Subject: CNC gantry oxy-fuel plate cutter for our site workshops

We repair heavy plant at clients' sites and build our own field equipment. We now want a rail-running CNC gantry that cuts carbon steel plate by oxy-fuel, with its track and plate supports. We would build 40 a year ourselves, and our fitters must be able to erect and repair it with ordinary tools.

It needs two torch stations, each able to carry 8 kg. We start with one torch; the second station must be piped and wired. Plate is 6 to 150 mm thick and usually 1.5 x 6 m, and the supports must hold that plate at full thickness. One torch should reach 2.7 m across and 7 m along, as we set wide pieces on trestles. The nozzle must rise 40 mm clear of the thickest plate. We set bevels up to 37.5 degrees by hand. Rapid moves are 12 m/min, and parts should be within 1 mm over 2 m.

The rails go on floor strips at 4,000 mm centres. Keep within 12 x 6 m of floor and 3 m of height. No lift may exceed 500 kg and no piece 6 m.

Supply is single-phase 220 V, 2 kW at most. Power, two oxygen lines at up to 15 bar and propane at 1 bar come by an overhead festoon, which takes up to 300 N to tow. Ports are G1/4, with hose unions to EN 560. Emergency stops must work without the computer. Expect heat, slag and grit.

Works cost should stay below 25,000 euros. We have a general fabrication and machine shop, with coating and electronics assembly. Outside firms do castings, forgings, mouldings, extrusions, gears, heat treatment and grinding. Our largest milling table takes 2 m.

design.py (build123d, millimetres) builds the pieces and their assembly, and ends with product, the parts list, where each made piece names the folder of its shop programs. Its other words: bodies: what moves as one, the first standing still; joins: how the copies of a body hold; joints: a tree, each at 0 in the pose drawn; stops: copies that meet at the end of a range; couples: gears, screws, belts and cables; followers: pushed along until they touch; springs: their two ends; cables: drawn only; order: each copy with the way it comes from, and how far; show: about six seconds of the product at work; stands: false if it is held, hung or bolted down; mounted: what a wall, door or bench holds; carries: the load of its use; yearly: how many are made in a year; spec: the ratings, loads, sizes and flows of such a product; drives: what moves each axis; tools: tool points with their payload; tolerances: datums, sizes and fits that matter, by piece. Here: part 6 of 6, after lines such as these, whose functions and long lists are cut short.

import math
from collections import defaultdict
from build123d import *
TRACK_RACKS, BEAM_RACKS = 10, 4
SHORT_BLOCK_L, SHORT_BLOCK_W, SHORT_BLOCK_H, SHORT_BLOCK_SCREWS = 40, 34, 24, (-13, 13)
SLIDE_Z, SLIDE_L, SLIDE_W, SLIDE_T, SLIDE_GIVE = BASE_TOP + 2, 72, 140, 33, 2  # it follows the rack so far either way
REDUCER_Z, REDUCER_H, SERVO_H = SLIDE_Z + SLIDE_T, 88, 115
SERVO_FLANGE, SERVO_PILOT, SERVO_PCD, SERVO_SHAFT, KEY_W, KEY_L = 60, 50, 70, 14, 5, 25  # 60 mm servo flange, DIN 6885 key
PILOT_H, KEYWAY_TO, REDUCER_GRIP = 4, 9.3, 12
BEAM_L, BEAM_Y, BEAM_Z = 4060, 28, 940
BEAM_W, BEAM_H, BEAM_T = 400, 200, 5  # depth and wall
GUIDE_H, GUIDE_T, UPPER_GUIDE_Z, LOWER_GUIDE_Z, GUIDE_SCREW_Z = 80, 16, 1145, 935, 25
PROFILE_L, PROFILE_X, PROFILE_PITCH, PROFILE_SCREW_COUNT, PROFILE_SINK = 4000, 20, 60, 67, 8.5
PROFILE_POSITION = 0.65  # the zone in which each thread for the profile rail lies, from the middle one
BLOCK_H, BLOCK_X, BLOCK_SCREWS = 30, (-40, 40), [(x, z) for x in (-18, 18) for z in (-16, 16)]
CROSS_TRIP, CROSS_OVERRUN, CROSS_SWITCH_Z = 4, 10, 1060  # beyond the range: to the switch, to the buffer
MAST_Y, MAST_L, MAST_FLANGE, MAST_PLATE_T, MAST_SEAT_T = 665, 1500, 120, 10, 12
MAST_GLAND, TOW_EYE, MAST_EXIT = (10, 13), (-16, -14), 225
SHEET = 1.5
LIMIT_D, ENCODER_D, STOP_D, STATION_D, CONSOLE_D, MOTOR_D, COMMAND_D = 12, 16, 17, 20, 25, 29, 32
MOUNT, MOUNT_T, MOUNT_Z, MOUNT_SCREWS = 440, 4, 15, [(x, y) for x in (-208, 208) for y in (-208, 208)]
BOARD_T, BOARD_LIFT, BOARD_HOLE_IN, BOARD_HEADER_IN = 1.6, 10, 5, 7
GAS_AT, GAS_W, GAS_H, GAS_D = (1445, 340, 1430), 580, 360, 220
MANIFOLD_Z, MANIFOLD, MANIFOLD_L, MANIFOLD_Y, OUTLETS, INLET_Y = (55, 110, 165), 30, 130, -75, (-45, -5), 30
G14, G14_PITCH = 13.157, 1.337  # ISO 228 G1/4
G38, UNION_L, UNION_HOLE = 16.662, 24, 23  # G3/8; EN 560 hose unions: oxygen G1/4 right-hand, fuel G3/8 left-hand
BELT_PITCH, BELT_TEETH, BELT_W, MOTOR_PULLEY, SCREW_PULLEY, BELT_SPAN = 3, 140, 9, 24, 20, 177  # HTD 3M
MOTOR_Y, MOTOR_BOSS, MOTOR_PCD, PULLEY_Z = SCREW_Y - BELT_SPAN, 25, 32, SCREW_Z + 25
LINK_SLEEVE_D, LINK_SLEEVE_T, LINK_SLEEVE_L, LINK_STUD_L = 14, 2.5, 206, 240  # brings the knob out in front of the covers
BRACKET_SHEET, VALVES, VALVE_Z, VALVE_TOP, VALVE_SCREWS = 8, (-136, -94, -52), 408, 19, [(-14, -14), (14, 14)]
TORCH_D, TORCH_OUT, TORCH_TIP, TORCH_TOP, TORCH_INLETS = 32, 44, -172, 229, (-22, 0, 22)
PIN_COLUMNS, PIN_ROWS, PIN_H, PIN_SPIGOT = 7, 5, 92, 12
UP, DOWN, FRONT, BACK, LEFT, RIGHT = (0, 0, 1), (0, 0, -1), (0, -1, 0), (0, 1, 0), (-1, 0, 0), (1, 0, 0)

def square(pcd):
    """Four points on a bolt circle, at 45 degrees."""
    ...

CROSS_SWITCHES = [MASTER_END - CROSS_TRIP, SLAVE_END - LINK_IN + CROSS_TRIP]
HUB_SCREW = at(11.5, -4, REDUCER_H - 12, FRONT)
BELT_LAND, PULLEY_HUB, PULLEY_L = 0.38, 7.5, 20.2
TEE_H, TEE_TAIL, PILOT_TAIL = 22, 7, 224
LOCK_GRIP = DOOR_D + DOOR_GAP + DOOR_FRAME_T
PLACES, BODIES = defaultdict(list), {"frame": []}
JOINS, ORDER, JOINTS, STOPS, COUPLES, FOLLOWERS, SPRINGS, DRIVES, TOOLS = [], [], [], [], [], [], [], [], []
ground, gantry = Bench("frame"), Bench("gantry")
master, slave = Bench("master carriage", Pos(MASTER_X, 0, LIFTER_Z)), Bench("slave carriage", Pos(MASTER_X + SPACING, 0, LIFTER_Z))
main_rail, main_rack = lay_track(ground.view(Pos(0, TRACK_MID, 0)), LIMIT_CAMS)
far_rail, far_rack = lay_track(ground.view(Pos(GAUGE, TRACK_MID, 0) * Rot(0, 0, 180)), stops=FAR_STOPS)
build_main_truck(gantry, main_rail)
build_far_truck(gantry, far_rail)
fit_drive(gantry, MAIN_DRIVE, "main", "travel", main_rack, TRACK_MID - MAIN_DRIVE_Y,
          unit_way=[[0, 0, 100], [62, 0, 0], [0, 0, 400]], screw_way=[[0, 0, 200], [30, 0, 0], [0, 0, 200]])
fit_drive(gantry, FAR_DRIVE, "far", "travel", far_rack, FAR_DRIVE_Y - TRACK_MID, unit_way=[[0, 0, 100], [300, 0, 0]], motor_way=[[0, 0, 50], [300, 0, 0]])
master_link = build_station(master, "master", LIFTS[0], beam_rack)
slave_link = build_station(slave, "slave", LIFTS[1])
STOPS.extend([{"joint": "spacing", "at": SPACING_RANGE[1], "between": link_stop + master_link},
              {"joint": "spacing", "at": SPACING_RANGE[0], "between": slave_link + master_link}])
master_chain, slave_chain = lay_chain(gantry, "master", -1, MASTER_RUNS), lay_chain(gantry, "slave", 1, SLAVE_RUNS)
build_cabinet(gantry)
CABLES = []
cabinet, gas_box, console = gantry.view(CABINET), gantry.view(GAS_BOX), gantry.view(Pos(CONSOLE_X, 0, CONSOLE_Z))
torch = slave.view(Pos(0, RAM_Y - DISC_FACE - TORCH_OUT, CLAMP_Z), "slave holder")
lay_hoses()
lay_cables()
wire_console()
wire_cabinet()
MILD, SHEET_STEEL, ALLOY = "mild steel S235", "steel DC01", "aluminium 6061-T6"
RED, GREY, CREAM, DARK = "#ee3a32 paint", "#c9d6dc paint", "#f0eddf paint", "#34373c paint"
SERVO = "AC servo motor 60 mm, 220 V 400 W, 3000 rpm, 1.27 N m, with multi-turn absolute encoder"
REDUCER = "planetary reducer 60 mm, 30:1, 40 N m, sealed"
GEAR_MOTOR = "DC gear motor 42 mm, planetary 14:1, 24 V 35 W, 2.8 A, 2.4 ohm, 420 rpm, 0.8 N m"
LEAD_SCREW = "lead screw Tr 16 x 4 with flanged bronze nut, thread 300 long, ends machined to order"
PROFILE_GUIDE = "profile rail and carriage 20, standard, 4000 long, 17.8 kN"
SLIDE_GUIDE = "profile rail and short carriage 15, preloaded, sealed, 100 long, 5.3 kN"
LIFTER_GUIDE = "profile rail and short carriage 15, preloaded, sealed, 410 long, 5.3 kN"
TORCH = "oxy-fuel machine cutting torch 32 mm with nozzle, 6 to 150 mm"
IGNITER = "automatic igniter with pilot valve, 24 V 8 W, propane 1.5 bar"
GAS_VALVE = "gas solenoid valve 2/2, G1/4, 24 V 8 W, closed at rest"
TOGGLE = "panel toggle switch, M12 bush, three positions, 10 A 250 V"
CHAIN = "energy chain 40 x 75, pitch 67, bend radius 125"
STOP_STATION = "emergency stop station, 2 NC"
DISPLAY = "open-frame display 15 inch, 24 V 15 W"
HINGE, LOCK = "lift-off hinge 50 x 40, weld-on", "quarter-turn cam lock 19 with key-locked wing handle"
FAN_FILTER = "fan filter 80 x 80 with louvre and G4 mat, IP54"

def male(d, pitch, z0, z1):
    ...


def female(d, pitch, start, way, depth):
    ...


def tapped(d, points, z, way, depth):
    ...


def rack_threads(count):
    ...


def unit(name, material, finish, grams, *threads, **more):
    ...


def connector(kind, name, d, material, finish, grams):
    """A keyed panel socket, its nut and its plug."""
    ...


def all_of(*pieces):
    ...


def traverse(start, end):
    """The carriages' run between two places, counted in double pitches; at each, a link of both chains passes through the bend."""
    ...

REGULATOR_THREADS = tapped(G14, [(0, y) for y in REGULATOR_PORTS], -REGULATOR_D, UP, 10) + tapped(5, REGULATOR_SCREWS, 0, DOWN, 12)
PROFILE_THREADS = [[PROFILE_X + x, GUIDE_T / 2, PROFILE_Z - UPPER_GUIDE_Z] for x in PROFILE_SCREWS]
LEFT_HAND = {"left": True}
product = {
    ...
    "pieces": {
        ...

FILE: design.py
        "Saddle": {"folder": "saddle", "material": MILD, "finish": RED},
        "Beam foot": {"folder": "beam_foot", "material": MILD, "finish": RED},
        "Cabinet arm": {"folder": "cabinet_arm", "material": MILD, "finish": RED},
        "Mast": {"folder": "mast", "material": MILD, "finish": RED},
        "Mast flange": {"folder": "mast_flange", "material": MILD, "finish": RED},
        "Mast cap": {"folder": "mast_cap", "material": MILD, "finish": RED, "threads": [female(16, 1.5, (*MAST_GLAND, 0), UP, MAST_PLATE_T)]},
        "Console post": {"folder": "console_post", "material": MILD, "finish": RED},
        "Post cap": {"folder": "post_cap", "material": MILD, "finish": RED},
        "Console pan": {"folder": "console_pan", "material": MILD, "finish": RED},
        "Nose cover": {"folder": "nose_cover", "material": SHEET_STEEL, "finish": RED},
        "Drive hatch": {"folder": "drive_hatch", "material": SHEET_STEEL, "finish": DARK},
        "Hand hole cover": {"folder": "hand_hole_cover", "material": SHEET_STEEL, "finish": RED},
        "Truck scraper": {"folder": "truck_scraper", "material": "brass C260", "finish": "brass"},
        "Leg scraper": {"folder": "leg_scraper", "material": "brass C260", "finish": "brass"},
        "Truck axle": {"folder": "truck_axle", "material": "steel C45", "finish": "blackened steel"},
        "Leg axle": {"folder": "leg_axle", "material": "steel C45", "finish": "blackened steel"},
        "Nut arm": {"folder": "nut_arm", "material": "steel C45", "finish": "blackened steel"},
        "Drive slide": {"folder": "drive_slide", "material": "steel C45", "finish": "blackened steel", "threads": tapped(8, [(-SLIDE_L / 2, 0)], SLIDE_T / 2, RIGHT, 9)},
        "Wheel": {"folder": "wheel", "material": "steel C45", "finish": "steel"},
        "Upper guide": {"folder": "upper_guide", "material": "steel C45", "finish": "steel"},
        "Lower guide": {"folder": "lower_guide", "material": "steel C45", "finish": "steel"},
        "Wheel spacer": {"folder": "wheel_spacer", "material": MILD, "finish": "blackened steel"},
        "Drive base": {"folder": "drive_base", "material": MILD, "finish": "blackened steel"},
        "Spring post": {"folder": "spring_post", "material": MILD, "finish": "blackened steel"},
        "Stop block": {"folder": "stop_block", "material": MILD, "finish": "blackened steel"},
        "Link block": {"folder": "link_block", "material": MILD, "finish": "blackened steel"},
        "Link clamp": {"folder": "link_clamp", "material": "steel C45", "finish": "blackened steel"},
        "Link sleeve": {"folder": "link_sleeve", "material": MILD, "finish": "blackened steel"},
        "Cross striker": {"folder": "cross_striker", "material": MILD, "finish": "blackened steel"},
        "Mesh spring": {"folder": "mesh_spring", "material": "spring steel", "finish": "blackened steel"},
        "Pinion": {"folder": "pinion", "material": "case-hardening steel 16MnCr5", "finish": "blackened steel"},
        "Beam front": {"folder": "beam_front", "material": MILD, "finish": RED, "threads": [female(12, 1, (x, 0, CROSS_SWITCH_Z - BEAM_Z), BACK, BEAM_T) for x in CROSS_SWITCHES]},
        "Beam back": {"folder": "beam_back", "material": MILD, "finish": RED},
        "Beam top": {"folder": "beam_top", "material": MILD, "finish": RED},
        "Beam bottom": {"folder": "beam_bottom", "material": MILD, "finish": RED},
        "Diaphragm": {"folder": "diaphragm", "material": MILD, "finish": RED},
        "Beam end": {"folder": "beam_end", "material": MILD, "finish": RED},
        "Upper pad": {"folder": "upper_pad", "material": MILD, "finish": RED},
        "Lower pad": {"folder": "lower_pad", "material": MILD, "finish": RED},
        "Gas box post": {"folder": "gas_box_post", "material": MILD, "finish": RED},
        "Gas box seat": {"folder": "gas_box_seat", "material": MILD, "finish": RED},
        "Stop rod": {"folder": "stop_rod", "material": MILD, "finish": "zinc steel"},
        "Bearing cap": {"folder": "bearing_cap", "material": MILD, "finish": "zinc steel"},
        "Motor plate": {"folder": "motor_plate", "material": MILD, "finish": "zinc steel"},
        "Hose post": {"folder": "hose_post", "material": MILD, "finish": "blackened steel"},
        "Chain tray": {"folder": "chain_tray", "material": "galvanised steel DX51D", "finish": "zinc steel"},
        "Heat shield": {"folder": "heat_shield", "material": "galvanised steel DX51D", "finish": "zinc steel"},
        "Mounting plate": {"folder": "mounting_plate", "material": MILD, "finish": "zinc steel"},
        "Carriage plate": {"folder": "carriage_plate", "material": ALLOY, "finish": "black anodised aluminium"},
        "Middle plate": {"folder": "middle_plate", "material": ALLOY, "finish": "black anodised aluminium"},
        "Lifter floor": {"folder": "lifter_floor", "material": ALLOY, "finish": "black anodised aluminium"},
        "Lifter lid": {"folder": "lifter_lid", "material": ALLOY, "finish": "black anodised aluminium"},
        "Bearing deck": {"folder": "bearing_deck", "material": ALLOY, "finish": "black anodised aluminium"},
        "Steady block": {"folder": "steady_block", "material": ALLOY, "finish": "black anodised aluminium"},
        "Carriage shelf": {"folder": "carriage_shelf", "material": ALLOY, "finish": "black anodised aluminium"},
        "Ram": {"folder": "ram", "material": ALLOY, "finish": "dark grey anodised aluminium"},
        "Ram yoke": {"folder": "ram_yoke", "material": ALLOY, "finish": "aluminium"},
        "Torch clamp": {"folder": "torch_clamp", "material": ALLOY, "finish": "aluminium"},
        "Igniter bracket": {"folder": "igniter_bracket", "material": ALLOY, "finish": "aluminium"},
        "Link rod": {"folder": "link_rod", "material": "steel C45", "finish": "zinc steel"},
        "Holder arm": {"folder": "holder_arm", "material": "steel C45", "finish": "zinc steel"},
        "Lifter cover": {"folder": "lifter_cover", "material": SHEET_STEEL, "finish": DARK},
        "Screw cover": {"folder": "screw_cover", "material": SHEET_STEEL, "finish": DARK},
        "Hood front": {"folder": "hood_front", "material": SHEET_STEEL, "finish": DARK},
        "Hood side": {"folder": "hood_side", "material": SHEET_STEEL, "finish": DARK},
        "Master chain bracket": {"folder": "master_chain_bracket", "material": MILD, "finish": DARK},
        "Slave chain bracket": {"folder": "slave_chain_bracket", "material": MILD, "finish": DARK},
        "Tow angle": {"folder": "tow_angle", "material": MILD, "finish": DARK},
        "Console front": {"folder": "console_front", "material": SHEET_STEEL, "finish": GREY},
        "Console side": {"folder": "console_side", "material": SHEET_STEEL, "finish": GREY},
        "Console floor": {"folder": "console_floor", "material": SHEET_STEEL, "finish": GREY},
        "Console lid": {"folder": "console_lid", "material": SHEET_STEEL, "finish": GREY},
        "Cabinet shell": {"folder": "cabinet_shell", "material": SHEET_STEEL, "finish": GREY},
        "Cabinet top": {"folder": "cabinet_top", "material": SHEET_STEEL, "finish": GREY},
        "Cabinet floor": {"folder": "cabinet_floor", "material": SHEET_STEEL, "finish": GREY},
        "Cabinet door": {"folder": "cabinet_door", "material": SHEET_STEEL, "finish": GREY},
        "Door frame": {"folder": "door_frame", "material": SHEET_STEEL, "finish": GREY},
        "Screen bezel": {"folder": "screen_bezel", "material": SHEET_STEEL, "finish": "#aab4c2 paint"},
        "Key panel": {"folder": "key_panel", "material": SHEET_STEEL, "finish": DARK},
        "Gas box shell": {"folder": "gas_box_shell", "material": SHEET_STEEL, "finish": CREAM},
        "Gas box top": {"folder": "gas_box_top", "material": SHEET_STEEL, "finish": CREAM},
        "Gas box floor": {"folder": "gas_box_floor", "material": SHEET_STEEL, "finish": CREAM},
        "Gas box lid": {"folder": "gas_box_lid", "material": SHEET_STEEL, "finish": CREAM},
        "Manifold": {"folder": "manifold", "material": "brass C360", "finish": "brass"},
        "Lifter board": {"folder": "lifter_board", "material": "FR4", "finish": "green plastic"},
        "Valve board": {"folder": "valve_board", "material": "FR4", "finish": "green plastic"},
        "Striker": {"folder": "striker", "material": MILD, "finish": RED},
        "Far striker": {"folder": "far_striker", "material": MILD, "finish": RED},
        "Hold-down": {"folder": "hold_down", "material": MILD, "finish": "blackened steel"},
        "Stop pad": {"folder": "stop_pad", "material": MILD, "finish": RED},
        "Arm strip": {"folder": "arm_strip", "material": MILD, "finish": RED},
        "Mast seat": {"folder": "mast_seat", "material": MILD, "finish": RED},
        "Mast head": {"folder": "mast_head", "material": MILD, "finish": RED},
        "Mast lug": {"folder": "mast_lug", "material": MILD, "finish": RED},
        "Gas panel": {"folder": "gas_panel", "material": MILD, "finish": RED},
        "Quill": {"folder": "quill", "material": "steel C45", "finish": "blackened steel"},
        "Pinion guard": {"folder": "pinion_guard", "material": SHEET_STEEL, "finish": DARK},
        "Rail": unit("guide rail 24 kg/m, head machined, 5 lengths of 2 m", "steel", "steel", 245000),
        "Track rack": unit("rack module 2, 25 x 20, hardened, 10 lengths of 999", "steel C45", "blackened steel", 35500, *rack_threads(TRACK_RACKS)),
        "Beam rack": unit("rack module 2, 25 x 20, hardened, 4 lengths of 999", "steel C45", "blackened steel", 14200, *rack_threads(BEAM_RACKS)),
        "Anchor": unit("bonded floor anchor M16 with washer and nut", "steel", "blackened steel", 115),
        "Buffer": unit("stop buffer 40 x 40 with M8 stud", "rubber", "grey rubber", 80, male(8, 1.25, 0, -20)),
        "Side roller": unit("cam follower needle bearing KR72, sealed", "bearing steel", "steel", 1050, male(24, 1.5, 24, 49)),
        "Eccentric side roller": unit("eccentric cam follower needle bearing KRE72, sealed", "bearing steel", "steel", 1080, male(24, 1.5, 24, 49)),
        "Grip roller": unit("cam follower needle bearing KR26, sealed", "bearing steel", "steel", 60, male(10, 1, 11, 23)),
        "Eccentric grip roller": unit("eccentric cam follower needle bearing KRE26, sealed", "bearing steel", "steel", 64, male(10, 1, 11, 23)),
        "Profile rail": unit(PROFILE_GUIDE, "bearing steel", "ground steel", 8840),
        "Guide block": unit(PROFILE_GUIDE, "bearing steel", "ground steel", 300, *tapped(5, BLOCK_SCREWS, BLOCK_H, DOWN, 7)),
        "Slide rail": unit(SLIDE_GUIDE, "bearing steel", "ground steel", 125),
        "Slide block": unit(SLIDE_GUIDE, "bearing steel", "ground steel", 90, *tapped(4, [(0, y) for y in SHORT_BLOCK_SCREWS], SHORT_BLOCK_H, DOWN, 6)),
        "Lifter rail": unit(LIFTER_GUIDE, "bearing steel", "ground steel", 510),
        "Lifter block": unit(LIFTER_GUIDE, "bearing steel", "ground steel", 90, *tapped(4, [(0, y) for y in SHORT_BLOCK_SCREWS], SHORT_BLOCK_H, DOWN, 6)),
        "Servo motor": unit(SERVO, "aluminium", "black paint", 1050),
        "Servo rotor": unit(SERVO, "steel", "steel", 350),
        "Reducer": unit(REDUCER, "steel", "blackened steel", 900, *tapped(5, square(SERVO_PCD), 0, UP, 10), *tapped(5, square(SERVO_PCD), REDUCER_H, DOWN, 10)),
        "Reducer input": unit(REDUCER, "steel", "steel", 150, female(4, 0.7, (HUB_SCREW * Pos(0, 0, -4.5)).position, BACK, 7.5)),
        "Reducer output": unit(REDUCER, "steel", "steel", 200, *tapped(5, [(0, 0)], -PILOT_H - 30, UP, 14)),
        "Key": unit("shaft key 5 x 5 x 25, round ends, DIN 6885", "steel C45", "bright steel", 4.7),
        "Slide screw": unit("shoulder screw 8 x 20, M6, ISO 7379, 12.9", "alloy steel 12.9", "blackened steel", 15.1, male(6, 1, 0, -11)),
        "Wheel bearing inner": {"bought": "BEARING 6205"},
        "Wheel bearing outer": {"bought": "BEARING 6205"},
        "Pinion bearing inner": {"bought": "BEARING 6005"},
        "Pinion bearing outer": {"bought": "BEARING 6005"},
        "Screw bearing inner": {"bought": "BEARING 6001"},
        "Screw bearing outer": {"bought": "BEARING 6001"},
        "Steady bearing inner": {"bought": "BEARING 6000"},
        "Steady bearing outer": {"bought": "BEARING 6000"},
        "Lead screw": unit(LEAD_SCREW, "steel C45", "bright steel", 410, male(12, 1, 15, 25)),
        "Lead nut": unit(LEAD_SCREW, "bronze", "bronze", 260),
        "Bearing nut": unit("slotted lock nut M12x1, 22 x 8, with locking screw", "steel", "blackened steel", 15, female(12, 1, (0, 0, 0), UP, 8)),
        "Pinion needle bearing": unit("drawn cup needle bearing HK3020, 30 x 37 x 20", "bearing steel", "bright steel", 39),
        "Axle shim": unit("shim washer 25 x 35 x 1, DIN 988", "steel", "bright steel", 3.7),
        "Guide shim": unit("laminated shim 60 x 20 x 2, hole 9, leaves of 0.05", "steel", "bright steel", 18),
        "Edge trim": unit("edge trim clip for 5 mm plate, 250 long", "rubber EPDM", "black rubber", 18, flexible=True),
        "Lifter motor": unit(GEAR_MOTOR, "steel and zinc", "steel", 630, *tapped(4, square(MOTOR_PCD), 0, DOWN, 8)),
        "Lifter motor shaft": unit(GEAR_MOTOR, "steel C45", "steel", 12),
        "Motor pulley": unit("timing pulley HTD 3M, 24 teeth, 9 mm belt, bore 8", "aluminium 6061", "aluminium", 15, female(4, 0.7, (9, 0, PULLEY_HUB / 2), LEFT, 5)),
        "Screw pulley": unit("timing pulley HTD 3M, 20 teeth, 9 mm belt, bore 10", "aluminium 6061", "aluminium", 10, female(4, 0.7, (9, 0, PULLEY_HUB / 2), LEFT, 4)),
        "Belt": unit(f"timing belt round-tooth {BELT_PITCH} mm, {BELT_W} wide, endless, {BELT_PITCH * BELT_TEETH} long, {BELT_TEETH} teeth", "rubber CR", "black rubber", 8.3, flexible=True),
        "Chain link": unit(CHAIN, "PA6-GF30", "#2a3038 plastic", 80),
        "Chain end link": unit(CHAIN, "PA6-GF30", "#2a3038 plastic", 65),
        "Link knob": unit("star knob 40, M8x240 stud, DIN 6336", "steel and PA6", "black plastic", 115, male(8, 1.25, 0, -LINK_STUD_L)),
        "Tilt knob": unit("star knob 40, M8x130 stud, DIN 6336", "steel and PA6", "black plastic", 72, male(8, 1.25, 0, -130)),
        "Clamp knob": unit("knurled screw M8x40, head 50", "steel", "zinc steel", 180, male(8, 1.25, 0, -40)),
        "Torch": unit(TORCH, "brass", "brass", 1600, *tapped(G14, [(x, 0) for x in TORCH_INLETS[1:]], TORCH_TOP, DOWN, 10),
                      female(G38, G14_PITCH, (TORCH_INLETS[0], 0, TORCH_TOP), DOWN, 10) | LEFT_HAND),
        "Nozzle": unit(TORCH, "copper", "copper", 60),
        "Arrestor": unit("flashback arrestor for oxygen, G1/4 right-hand, 16 bar, with swivel nut and tail 8 mm", "brass", "brass", 115, male(G14, G14_PITCH, 0, -8)),
        "Fuel arrestor": unit("flashback arrestor for fuel gas, G3/8 left-hand, 1.5 bar, with swivel nut and tail 8 mm", "brass", "brass", 125, male(G38, G14_PITCH, 0, -8) | LEFT_HAND),
        "Igniter": unit(IGNITER, "brass", "brass", 220),
        "Igniter valve": unit(IGNITER, "brass", "brass", 110),
        "Gas valve": unit(GAS_VALVE, "brass", "brass", 330, female(G14, G14_PITCH, (0, 17, 0), FRONT, 9), *tapped(G14, [(0, 0)], VALVE_TOP, DOWN, 9),
                          *[female(4, 0.7, (x, 17, z), FRONT, 10) for x, z in VALVE_SCREWS]),
        "Valve coil": unit(GAS_VALVE, "copper in PBT", "black plastic", 130),
        "Regulator": unit("panel pressure regulator for oxygen, G1/4, 16 bar, with gauge, stop valve and non-return valve", "brass", "brass", 1500, *REGULATOR_THREADS),
        "Fuel regulator": unit("panel pressure regulator for propane, G1/4, 1.5 bar, with gauge, stop valve and non-return valve", "brass", "brass", 1500, *REGULATOR_THREADS),
        "Hose fitting": unit("oxygen hose union EN 560, 16 bar: G1/4 stud with seal, G1/4 right-hand swivel nut, tail 8 mm with ferrule", "brass", "brass", 48, male(G14, G14_PITCH, 0, -8)),
        "Fuel fitting": unit("fuel hose union EN 560, 1.5 bar: G1/4 stud with seal, G3/8 left-hand swivel nut, tail 8 mm with ferrule", "brass", "brass", 55, male(G14, G14_PITCH, 0, -8)),
        "Hose clamp": unit("hose clamp block in two halves, 3 x 15 and 1 x 10", "aluminium 6061", "aluminium", 130),
        "Tow eye": unit("eye bolt M12, DIN 580, 3.4 kN", "steel", "zinc steel", 180, male(12, 1.75, 0, -20.5)),
        "Fuel tee": unit("branch tee G3/8 left-hand with a tail for hose 5 mm, propane 1.5 bar", "brass", "brass", 75, male(G38, G14_PITCH, 0, -8) | LEFT_HAND,
                         female(G38, G14_PITCH, (0, 0, TEE_H), DOWN, 10) | LEFT_HAND),
        "Gallery plug": unit("screw plug G1/4 with seal, brass, 16 bar", "brass", "brass", 14, male(G14, G14_PITCH, 0, -8)),
        "Work plate": unit("steel plate 5000 x 1860 x 16, the work", "mild steel S235", "#a59c96 paint", 1168000, prop=True),
        "Proximity switch": unit("inductive proximity switch M12, 4 mm range, 24 V, NPN, normally closed", "brass", "nickel", 30, male(12, 1, 0, -50)),
        "Microswitch": unit("lever microswitch V3, roller lever, 5 A 250 V", "pbt", "black plastic", 7),
        "Toggle": unit(TOGGLE, "brass and phenolic", "blackened steel", 22, male(12, 1, 0, 12)),
        "Toggle nut": unit("panel nut M12x1", "brass", "blackened steel", 1.2, female(12, 1, (0, 0, 0), UP, 2.5)),
        "Start button": unit("push button 22 mm, white, 1 NO", "pa6", "white plastic", 40, male(22, 1.5, 0, -14)),
        "Pause button": unit("push button 22 mm, red, 1 NC", "pa6", "red plastic", 40, male(22, 1.5, 0, -14)),
        "Stop button": unit("emergency stop button 22 mm, 40 mm head, twist release, 2 NC", "pa6", "red plastic", 56, male(22, 1.5, 0, -14)),
        "Feed knob": unit("feed potentiometer 22 mm, 10 k, with knob", "pa6", "black plastic", 40, male(22, 1.5, 0, -14)),
        "USB socket": unit("USB panel socket 22 mm", "pa6", "#6a3038 plastic", 20, male(22, 1.5, 0, -14)),
        "Isolator": unit("rotary isolator switch 22 mm, 2 poles, 20 A 250 V", "pa6", "light grey plastic", 90, male(22, 1.5, 0, -14)),
        "Panel nut": unit("fixing ring M22x1.5", "pa6", "grey plastic", 2, female(22, 1.5, (0, 0, 0), UP, 6)),
        "Stop station": unit(STOP_STATION, "pc", "yellow plastic", 150),
        "Stop station head": unit(STOP_STATION, "pa6", "red plastic", 28),
        "Socket": unit("GX aviation connector, 20 mm panel socket, 12 poles, keyed, 250 V", "zinc", "nickel", 19, male(20, 1, 0, 13)),
        "Socket nut": unit("panel nut M20x1", "brass", "nickel", 2.4, female(20, 1, (0, 0, 0), UP, 2)),
        "Plug": unit("GX aviation plug GX20, 12 poles, keyed, with cable clamp, 250 V", "zinc", "black paint", 41, female(20, 1, (0, 0, 5), UP, 8)),
        **connector("Limit", "M12, 4 poles, 60 V 4 A", LIMIT_D, "zinc", "nickel", 8),
        **connector("Encoder", "GX16, 6 poles, shielded", ENCODER_D, "zinc", "nickel", 13),
        **connector("Stop", "SP17, 4 poles, 250 V 5 A", STOP_D, "pa6", "black plastic", 6),
        **connector("Console", "GX25, 7 poles, 250 V 10 A", CONSOLE_D, "zinc", "nickel", 30),
        **connector("Motor", "SP29, insulated, 3 poles and leading earth, 500 V 25 A", MOTOR_D, "pa6", "black plastic", 20),
        **connector("Command", "32 mm, 41 poles, shielded", COMMAND_D, "aluminium", "nickel", 30),
        "Cabinet gland": unit("cable gland M20 x 1.5, cable 6 to 12 mm, nylon, IP68", "pa6", "black plastic", 12, male(20, 1.5, 0, -8)),
        "Gland nut": unit("gland locknut M20x1.5", "pa6", "black plastic", 1.9, female(20, 1.5, (0, 0, 0), UP, 6)),
        "Earth lug": unit("earth ring terminal M4, toothed, 1.5 to 2.5 mm2", "copper", "tin", 1.4),
        "Mains gland": unit("cable gland M16 x 1.5, cable 5 to 10 mm, nylon, IP68", "pa6", "black plastic", 9, male(16, 1.5, 0, -8)),
        "Mast grommet": unit("rubber grommet for a 40 mm hole, 40 x 36, 3 mm panel", "rubber", "black rubber", 3.6, flexible=True),
        "Duct sleeve": unit("rubber sleeve grommet for a 40 mm hole, 40 x 36, 18 long", "rubber", "black rubber", 5.4, flexible=True),
        "Fan guard": unit("finger guard 80 x 80", "steel", "zinc steel", 36),
        "Filter holder": unit(FAN_FILTER, "ABS V0", "grey plastic", 22),
        "Filter mat": unit(FAN_FILTER, "felt", "white felt", 4),
        "Filter louvre": unit(FAN_FILTER, "ABS V0", "grey plastic", 11),
        "Door seal": unit("door gasket 18 x 28, hollow D profile, wall 2, EPDM foam, self-adhesive", "foam", "black rubber", 110),
        "Grommet": unit("rubber grommet for a 20 mm hole, 20 x 15, 1.5 mm panel", "rubber", "black rubber", 1.9, flexible=True),
        "Display": unit(DISPLAY, "steel", "#5d6672 paint", 2200),
        "Display glass": unit(DISPLAY, "glass", "#e6f0f4 plastic", 460),
        "Keypad": unit("membrane keypad, 36 keys, self-adhesive", "PET", "#b9dcf0 plastic", 30),
        "Touch pad": unit("touch pad 70 x 62, self-adhesive", "PET", "#8d939e plastic", 15),
        "Computer": unit("fanless CNC computer 24 V 25 W, 4 axes, 48 inputs, 1 analogue input, 16 outputs", "aluminium", "aluminium", 1900),
        "Servo amplifier": unit("AC servo amplifier 220 V 400 W, 2.8 A, 8.4 A peak", "aluminium and ABS", "dark grey plastic", 900),
        "Mains filter": unit("mains filter 250 V 10 A", "steel", "zinc steel", 300),
        "Power supply": unit("enclosed power supply 24 V 450 W, 18.8 A, 225 x 124 x 35, on mounting brackets", "aluminium", "aluminium", 900),
        "Fan": unit("axial fan 80 x 80 x 25, 24 V 2 W, 64 m3/h", "pbt", "black plastic", 74),
        "DIN rail": unit("DIN rail 35 x 7.5, 380 long", "steel", "zinc steel", 140),
        "Breaker": unit("circuit breaker (fuse) 2 poles, C10, 250 V", "pa6", "white plastic", 220),
        "Contactor": unit("contactor 18 A, coil 24 V", "pa6", "dark grey plastic", 480),
        "Safety relay": unit("safety relay 24 V, two channels", "pa6", "yellow plastic", 190),
        "Terminal row": unit("terminal block row, 20 three-level blocks, 60 ways, with earth terminals, 24 A", "pa6", "grey plastic", 260),
        "Control supply": unit("DIN rail power supply 24 V 75 W, 3.2 A", "aluminium", "aluminium", 510),
        "Fuse row": unit("fuse terminal blocks, 3 ways, with 5 x 20 fuses T2.5 A, T1 A and F0.5 A", "pa6", "black plastic", 55),
        "Ballast resistor": unit("wirewound resistor 1.8 ohm in an aluminium case, 7 A", "aluminium", "aluminium", 115),
        "Terminal strip": unit("terminal block strip, 6 ways, 15 A", "pa6", "black plastic", 60),
        "Hinge pin leaf": unit(HINGE, "mild steel S235", "black paint", 55),
        "Hinge door leaf": unit(HINGE, "mild steel S235", "black paint", 50),
        "Lock barrel": unit(LOCK, "zinc", "chrome", 20, male(19, 1, 0, -LOCK_GRIP + 1)),
        "Lock handle": unit(LOCK, "zinc", "chrome", 45),
        "Lock cam": unit(LOCK, "steel", "zinc steel", 12),
        "Lock nut": unit("panel nut M19x1", "steel", "zinc steel", 3.2, female(19, 1, (0, 0, 0), UP, 3)),
        "Plate spacer": unit("hexagon standoff M6 x 15, brass", "brass", "brass", 7, *tapped(6, [(0, 0)], 0, UP, MOUNT_Z)),
        "Board standoff": unit("brass board pillar M3 x 10 with stud", "brass", "brass", 2.2, male(3, 0.5, 0, -6), *tapped(3, [(0, 0)], BOARD_LIFT, DOWN, 6)),
        "Keeper washer": unit("large washer ISO 7093 M12", "steel", "blackened steel", 22),
        "End washer": unit("large washer 5.3 x 18 x 1.5", "steel", "zinc steel", 2.7),
        "Washer M8": unit("large washer ISO 7093 M8", "steel", "zinc steel", 6.2),
        "Washer M12": {"bought": "ISO7089 M12"},
        "Washer M16": {"bought": "ISO7089 M16"},
        "Nut M4": {"bought": "ISO4032 M4"},
        "Nut M8": {"bought": "ISO4032 M8"},
        "Thin nut M8": {"bought": "ISO4035 M8"},
        "Thin nut M10": {"bought": "ISO4035 M10x1"},
        "Thin nut M12": {"bought": "ISO4035 M12x1"},
        "Thin nut M24": {"bought": "ISO4035 M24x1.5"},
        "Spring rod": {"bought": "ROD M8x66"},
        "Joint dowel": {"bought": "ISO2338 12x30"},
        "Tilt pin": {"bought": "ISO2338 10x20"},
        "Clinch stud": {"bought": "STUD M4x12"},
        "Tapping screw": {"bought": "TAPPING 4.2x9.5"},
        "Cap screw M3x6": {"bought": "ISO4762 M3x6"},
        "Cap screw M3x16": {"bought": "ISO4762 M3x16"},
        "Cap screw M4x10": {"bought": "ISO4762 M4x10"},
        "Cap screw M4x16": {"bought": "ISO4762 M4x16"},
        "Cap screw M4x40": {"bought": "ISO4762 M4x40"},
        "Cap screw M5x16": {"bought": "ISO4762 M5x16"},
        "Cap screw M5x18": {"bought": "ISO4762 M5x18"},
        "Cap screw M5x20": {"bought": "ISO4762 M5x20"},
        "Cap screw M6x16": {"bought": "ISO4762 M6x16"},
        "Cap screw M6x20": {"bought": "ISO4762 M6x20"},
        "Cap screw M6x25": {"bought": "ISO4762 M6x25"},
        "Cap screw M6x30": {"bought": "ISO4762 M6x30"},
        "Cap screw M8x25": {"bought": "ISO4762 M8x25"},
        "Cap screw M8x30": {"bought": "ISO4762 M8x30"},
        "Cap screw M8x45": {"bought": "ISO4762 M8x45"},
        "Cap screw M8x55": {"bought": "ISO4762 M8x55"},
        "Cap screw M8x65": {"bought": "ISO4762 M8x65"},
        "Button screw M4x6": {"bought": "ISO7380 M4x6"},
        "Button screw M4x10": {"bought": "ISO7380 M4x10"},
        "Button screw M5x8": {"bought": "ISO7380 M5x8"},
        "Button screw M5x12": {"bought": "ISO7380 M5x12"},
        "Button screw M5x16": {"bought": "ISO7380 M5x16"},
        "Button screw M6x8": {"bought": "ISO7380 M6x8"},
        "Button screw M6x10": {"bought": "ISO7380 M6x10"},
        "Button screw M6x12": {"bought": "ISO7380 M6x12"},
        "Button screw M6x30": {"bought": "ISO7380 M6x30"},
        "Bolt M8x16": {"bought": "ISO4017 M8x16"},
        "Bolt M8x20": {"bought": "ISO4017 M8x20"},
        "Bolt M12x25": {"bought": "ISO4017 M12x25"},
        "Bolt M12x35": {"bought": "ISO4017 M12x35"},
        "Bolt M10x45": {"bought": "ISO4017 M10x45"},
        "Bolt M16x30": {"bought": "ISO4017 M16x30"},
        "Set screw M4x5": {"bought": "ISO4026 M4x5"},
        "Set screw M5x10": {"bought": "ISO4026 M5x10"},
        "Set screw M8x10": {"bought": "ISO4026 M8x10"},
    },
    # The profile rail's 6 mm holes leave its M5 screws 0.5 each way, so their threads are placed from the middle one outward
    "tolerances": {"Upper guide": {"general": "ISO 2768-mK", "datums": [[0, 0, 0], PROFILE_THREADS[PROFILE_SCREW_COUNT // 2], [0, GUIDE_T / 2, GUIDE_H / 2]],
                                   "features": [{"at": thread, "position": PROFILE_POSITION} for thread in PROFILE_THREADS]}},
    "bodies": BODIES,
    "joins": JOINS,
    "joints": JOINTS,
    "stops": STOPS,
    "couples": COUPLES,
    "followers": FOLLOWERS,
    "springs": SPRINGS,
    "drives": DRIVES,
    "tools": TOOLS,
    # 220 V 10 A from the hall (3 x 1.5): glands in mast and cabinet, isolator, breaker C10, filter.
    #   Its earth ends on a stud of its own in the cabinet's floor, bonded to mounting plate, door and gantry.
    #   Through the contactor to three amplifiers (2.8 A, 8.4 A peak), and straight to both 24 V supplies.
    # 24 V 18.8 A from the power supply: two lifters 5.6 A, or 11.4 A when both start or stall; valves, igniters and relays 3.4 A (fuse 4 A).
    # 24 V 3.2 A from the control supply, by the fuse row: computer and display 1.7 A (T2.5 A); safety relay, contactor and fan 0.6 A (T1 A);
    #   inductive switches 0.1 A (F0.5 A).
    # Main, far and cross servo: an amplifier each, by its motor cable (4 x 0.75) and its encoder cable; no brakes. The absolute encoders
    #   keep the place of each side without power, so the computer squares the gantry from them, and stops both sides on skew or an alarm.
    # Lifter motors and their microswitches: a lifter board each (fuse T2.5 A), by the station cable (12 x 0.75, two cores and poles to each motor lead)
    #   and the plug on the lid. A ballast resistor in each motor's lead limits start, stall and braking to 24 / (2.4 + 1.8) = 5.7 A;
    #   the fuse bears a start, and opens on a stall.
    #   The flame's height is set by eye with the toggles; the computer lifts and lowers by time.
    # Valve coils and igniter: the valve board, by the station cables. Fan: the fuse row.
    # Computer inputs, 33 of 48: toggles 22, start and pause 2, four inductive switches (each by its own lead and plug), amplifier alarms 3,
    #   stop circuit 2; the feed knob is analogue. Command cable, 35 of 41 poles: step and direction pairs 12, enable 1, alarms 3,
    #   serial link for the absolute places 2, lifters 4, valves 6, limits 4, stop circuit 2, 0 V.
    # Both stop buttons, two channels each: the safety relay, by the console's terminal strip and supply cable and by the far stop lead;
    #   it drops the contactor, which cuts the amplifiers and the 24 V of all three boards.
    # Hoses, ordered with a stated rating: oxygen 8 x 15 for 16 bar, propane 8 x 15 and the igniter's 5 x 10 for 1.5 bar.
    # So are the torch with its nozzle, for oxygen at 16 bar and propane at 1.5 bar, and the gas valves, for both gases and 16 bar.
    # So are the blind plugs in the empty station's hoses, which aren't drawn: two for oxygen at 16 bar, one for propane at 1.5 bar.
    "cables": CABLES,
    # Screws on the gantry are set with threadlocker, all but knobs and covers; gas threads with a sealant approved for oxygen.
    "order": ORDER,
    "carries": [{"on": all_of("Table pin")[:PIN_ROWS * PIN_COLUMNS], "newtons": 31000},  # a table's share of a plate 150 thick
                {"on": ["Torch clamp-1"], "newtons": 80}],
    "stands": False,
    "mounted": all_of("Foot plate", "Anchor", "Table leg"),  # the tables only stand on the floor by their weight
    "show": [
        {"move": {"slave lift": 120, "master lift": 90}, "seconds": 0.5},
        {"move": {"travel": 500}, "seconds": 0.6},
        {"move": {"slave lift": -35, "master lift": -20}, "seconds": 0.6},
        *traverse(0, 6),
        {"move": {"travel": 1800}, "seconds": 1, "steady": True},
        *traverse(6, -4),
        {"move": {"travel": 500}, "seconds": 1, "steady": True},
        *traverse(-4, 0),
        {"move": {"slave lift": 120, "master lift": 90}, "seconds": 0.5},
        {"move": {"travel": 0, "slave lift": 0, "master lift": 0}, "seconds": 0.7},
    ],
    "spec": {"grams": 2500000, "volts": 220, "watts": 2000, "mates": [["Regulator-1", "G1/4"]],
             "flows": [*[{"of": gas, "bar": bar, "bore": 5, "in": gas_box.point(SHEET + MANIFOLD + UNION_L + 20 - GAS_W / 2, MANIFOLD_Y + INLET_Y, z),
                          "out": gas_box.point(SHEET - UNION_L - 20 - GAS_W / 2, MANIFOLD_Y + OUTLETS[1], z)} for gas, bar, z in zip(("oxygen", "oxygen", "propane"), (15, 15, 1), MANIFOLD_Z)],
                       {"of": "oxygen", "bar": 10, "bore": 1.5, "in": torch.point(TORCH_INLETS[2], 0, TORCH_TOP + 60), "out": torch.point(0, 0, TORCH_TIP + 2)}]},
}
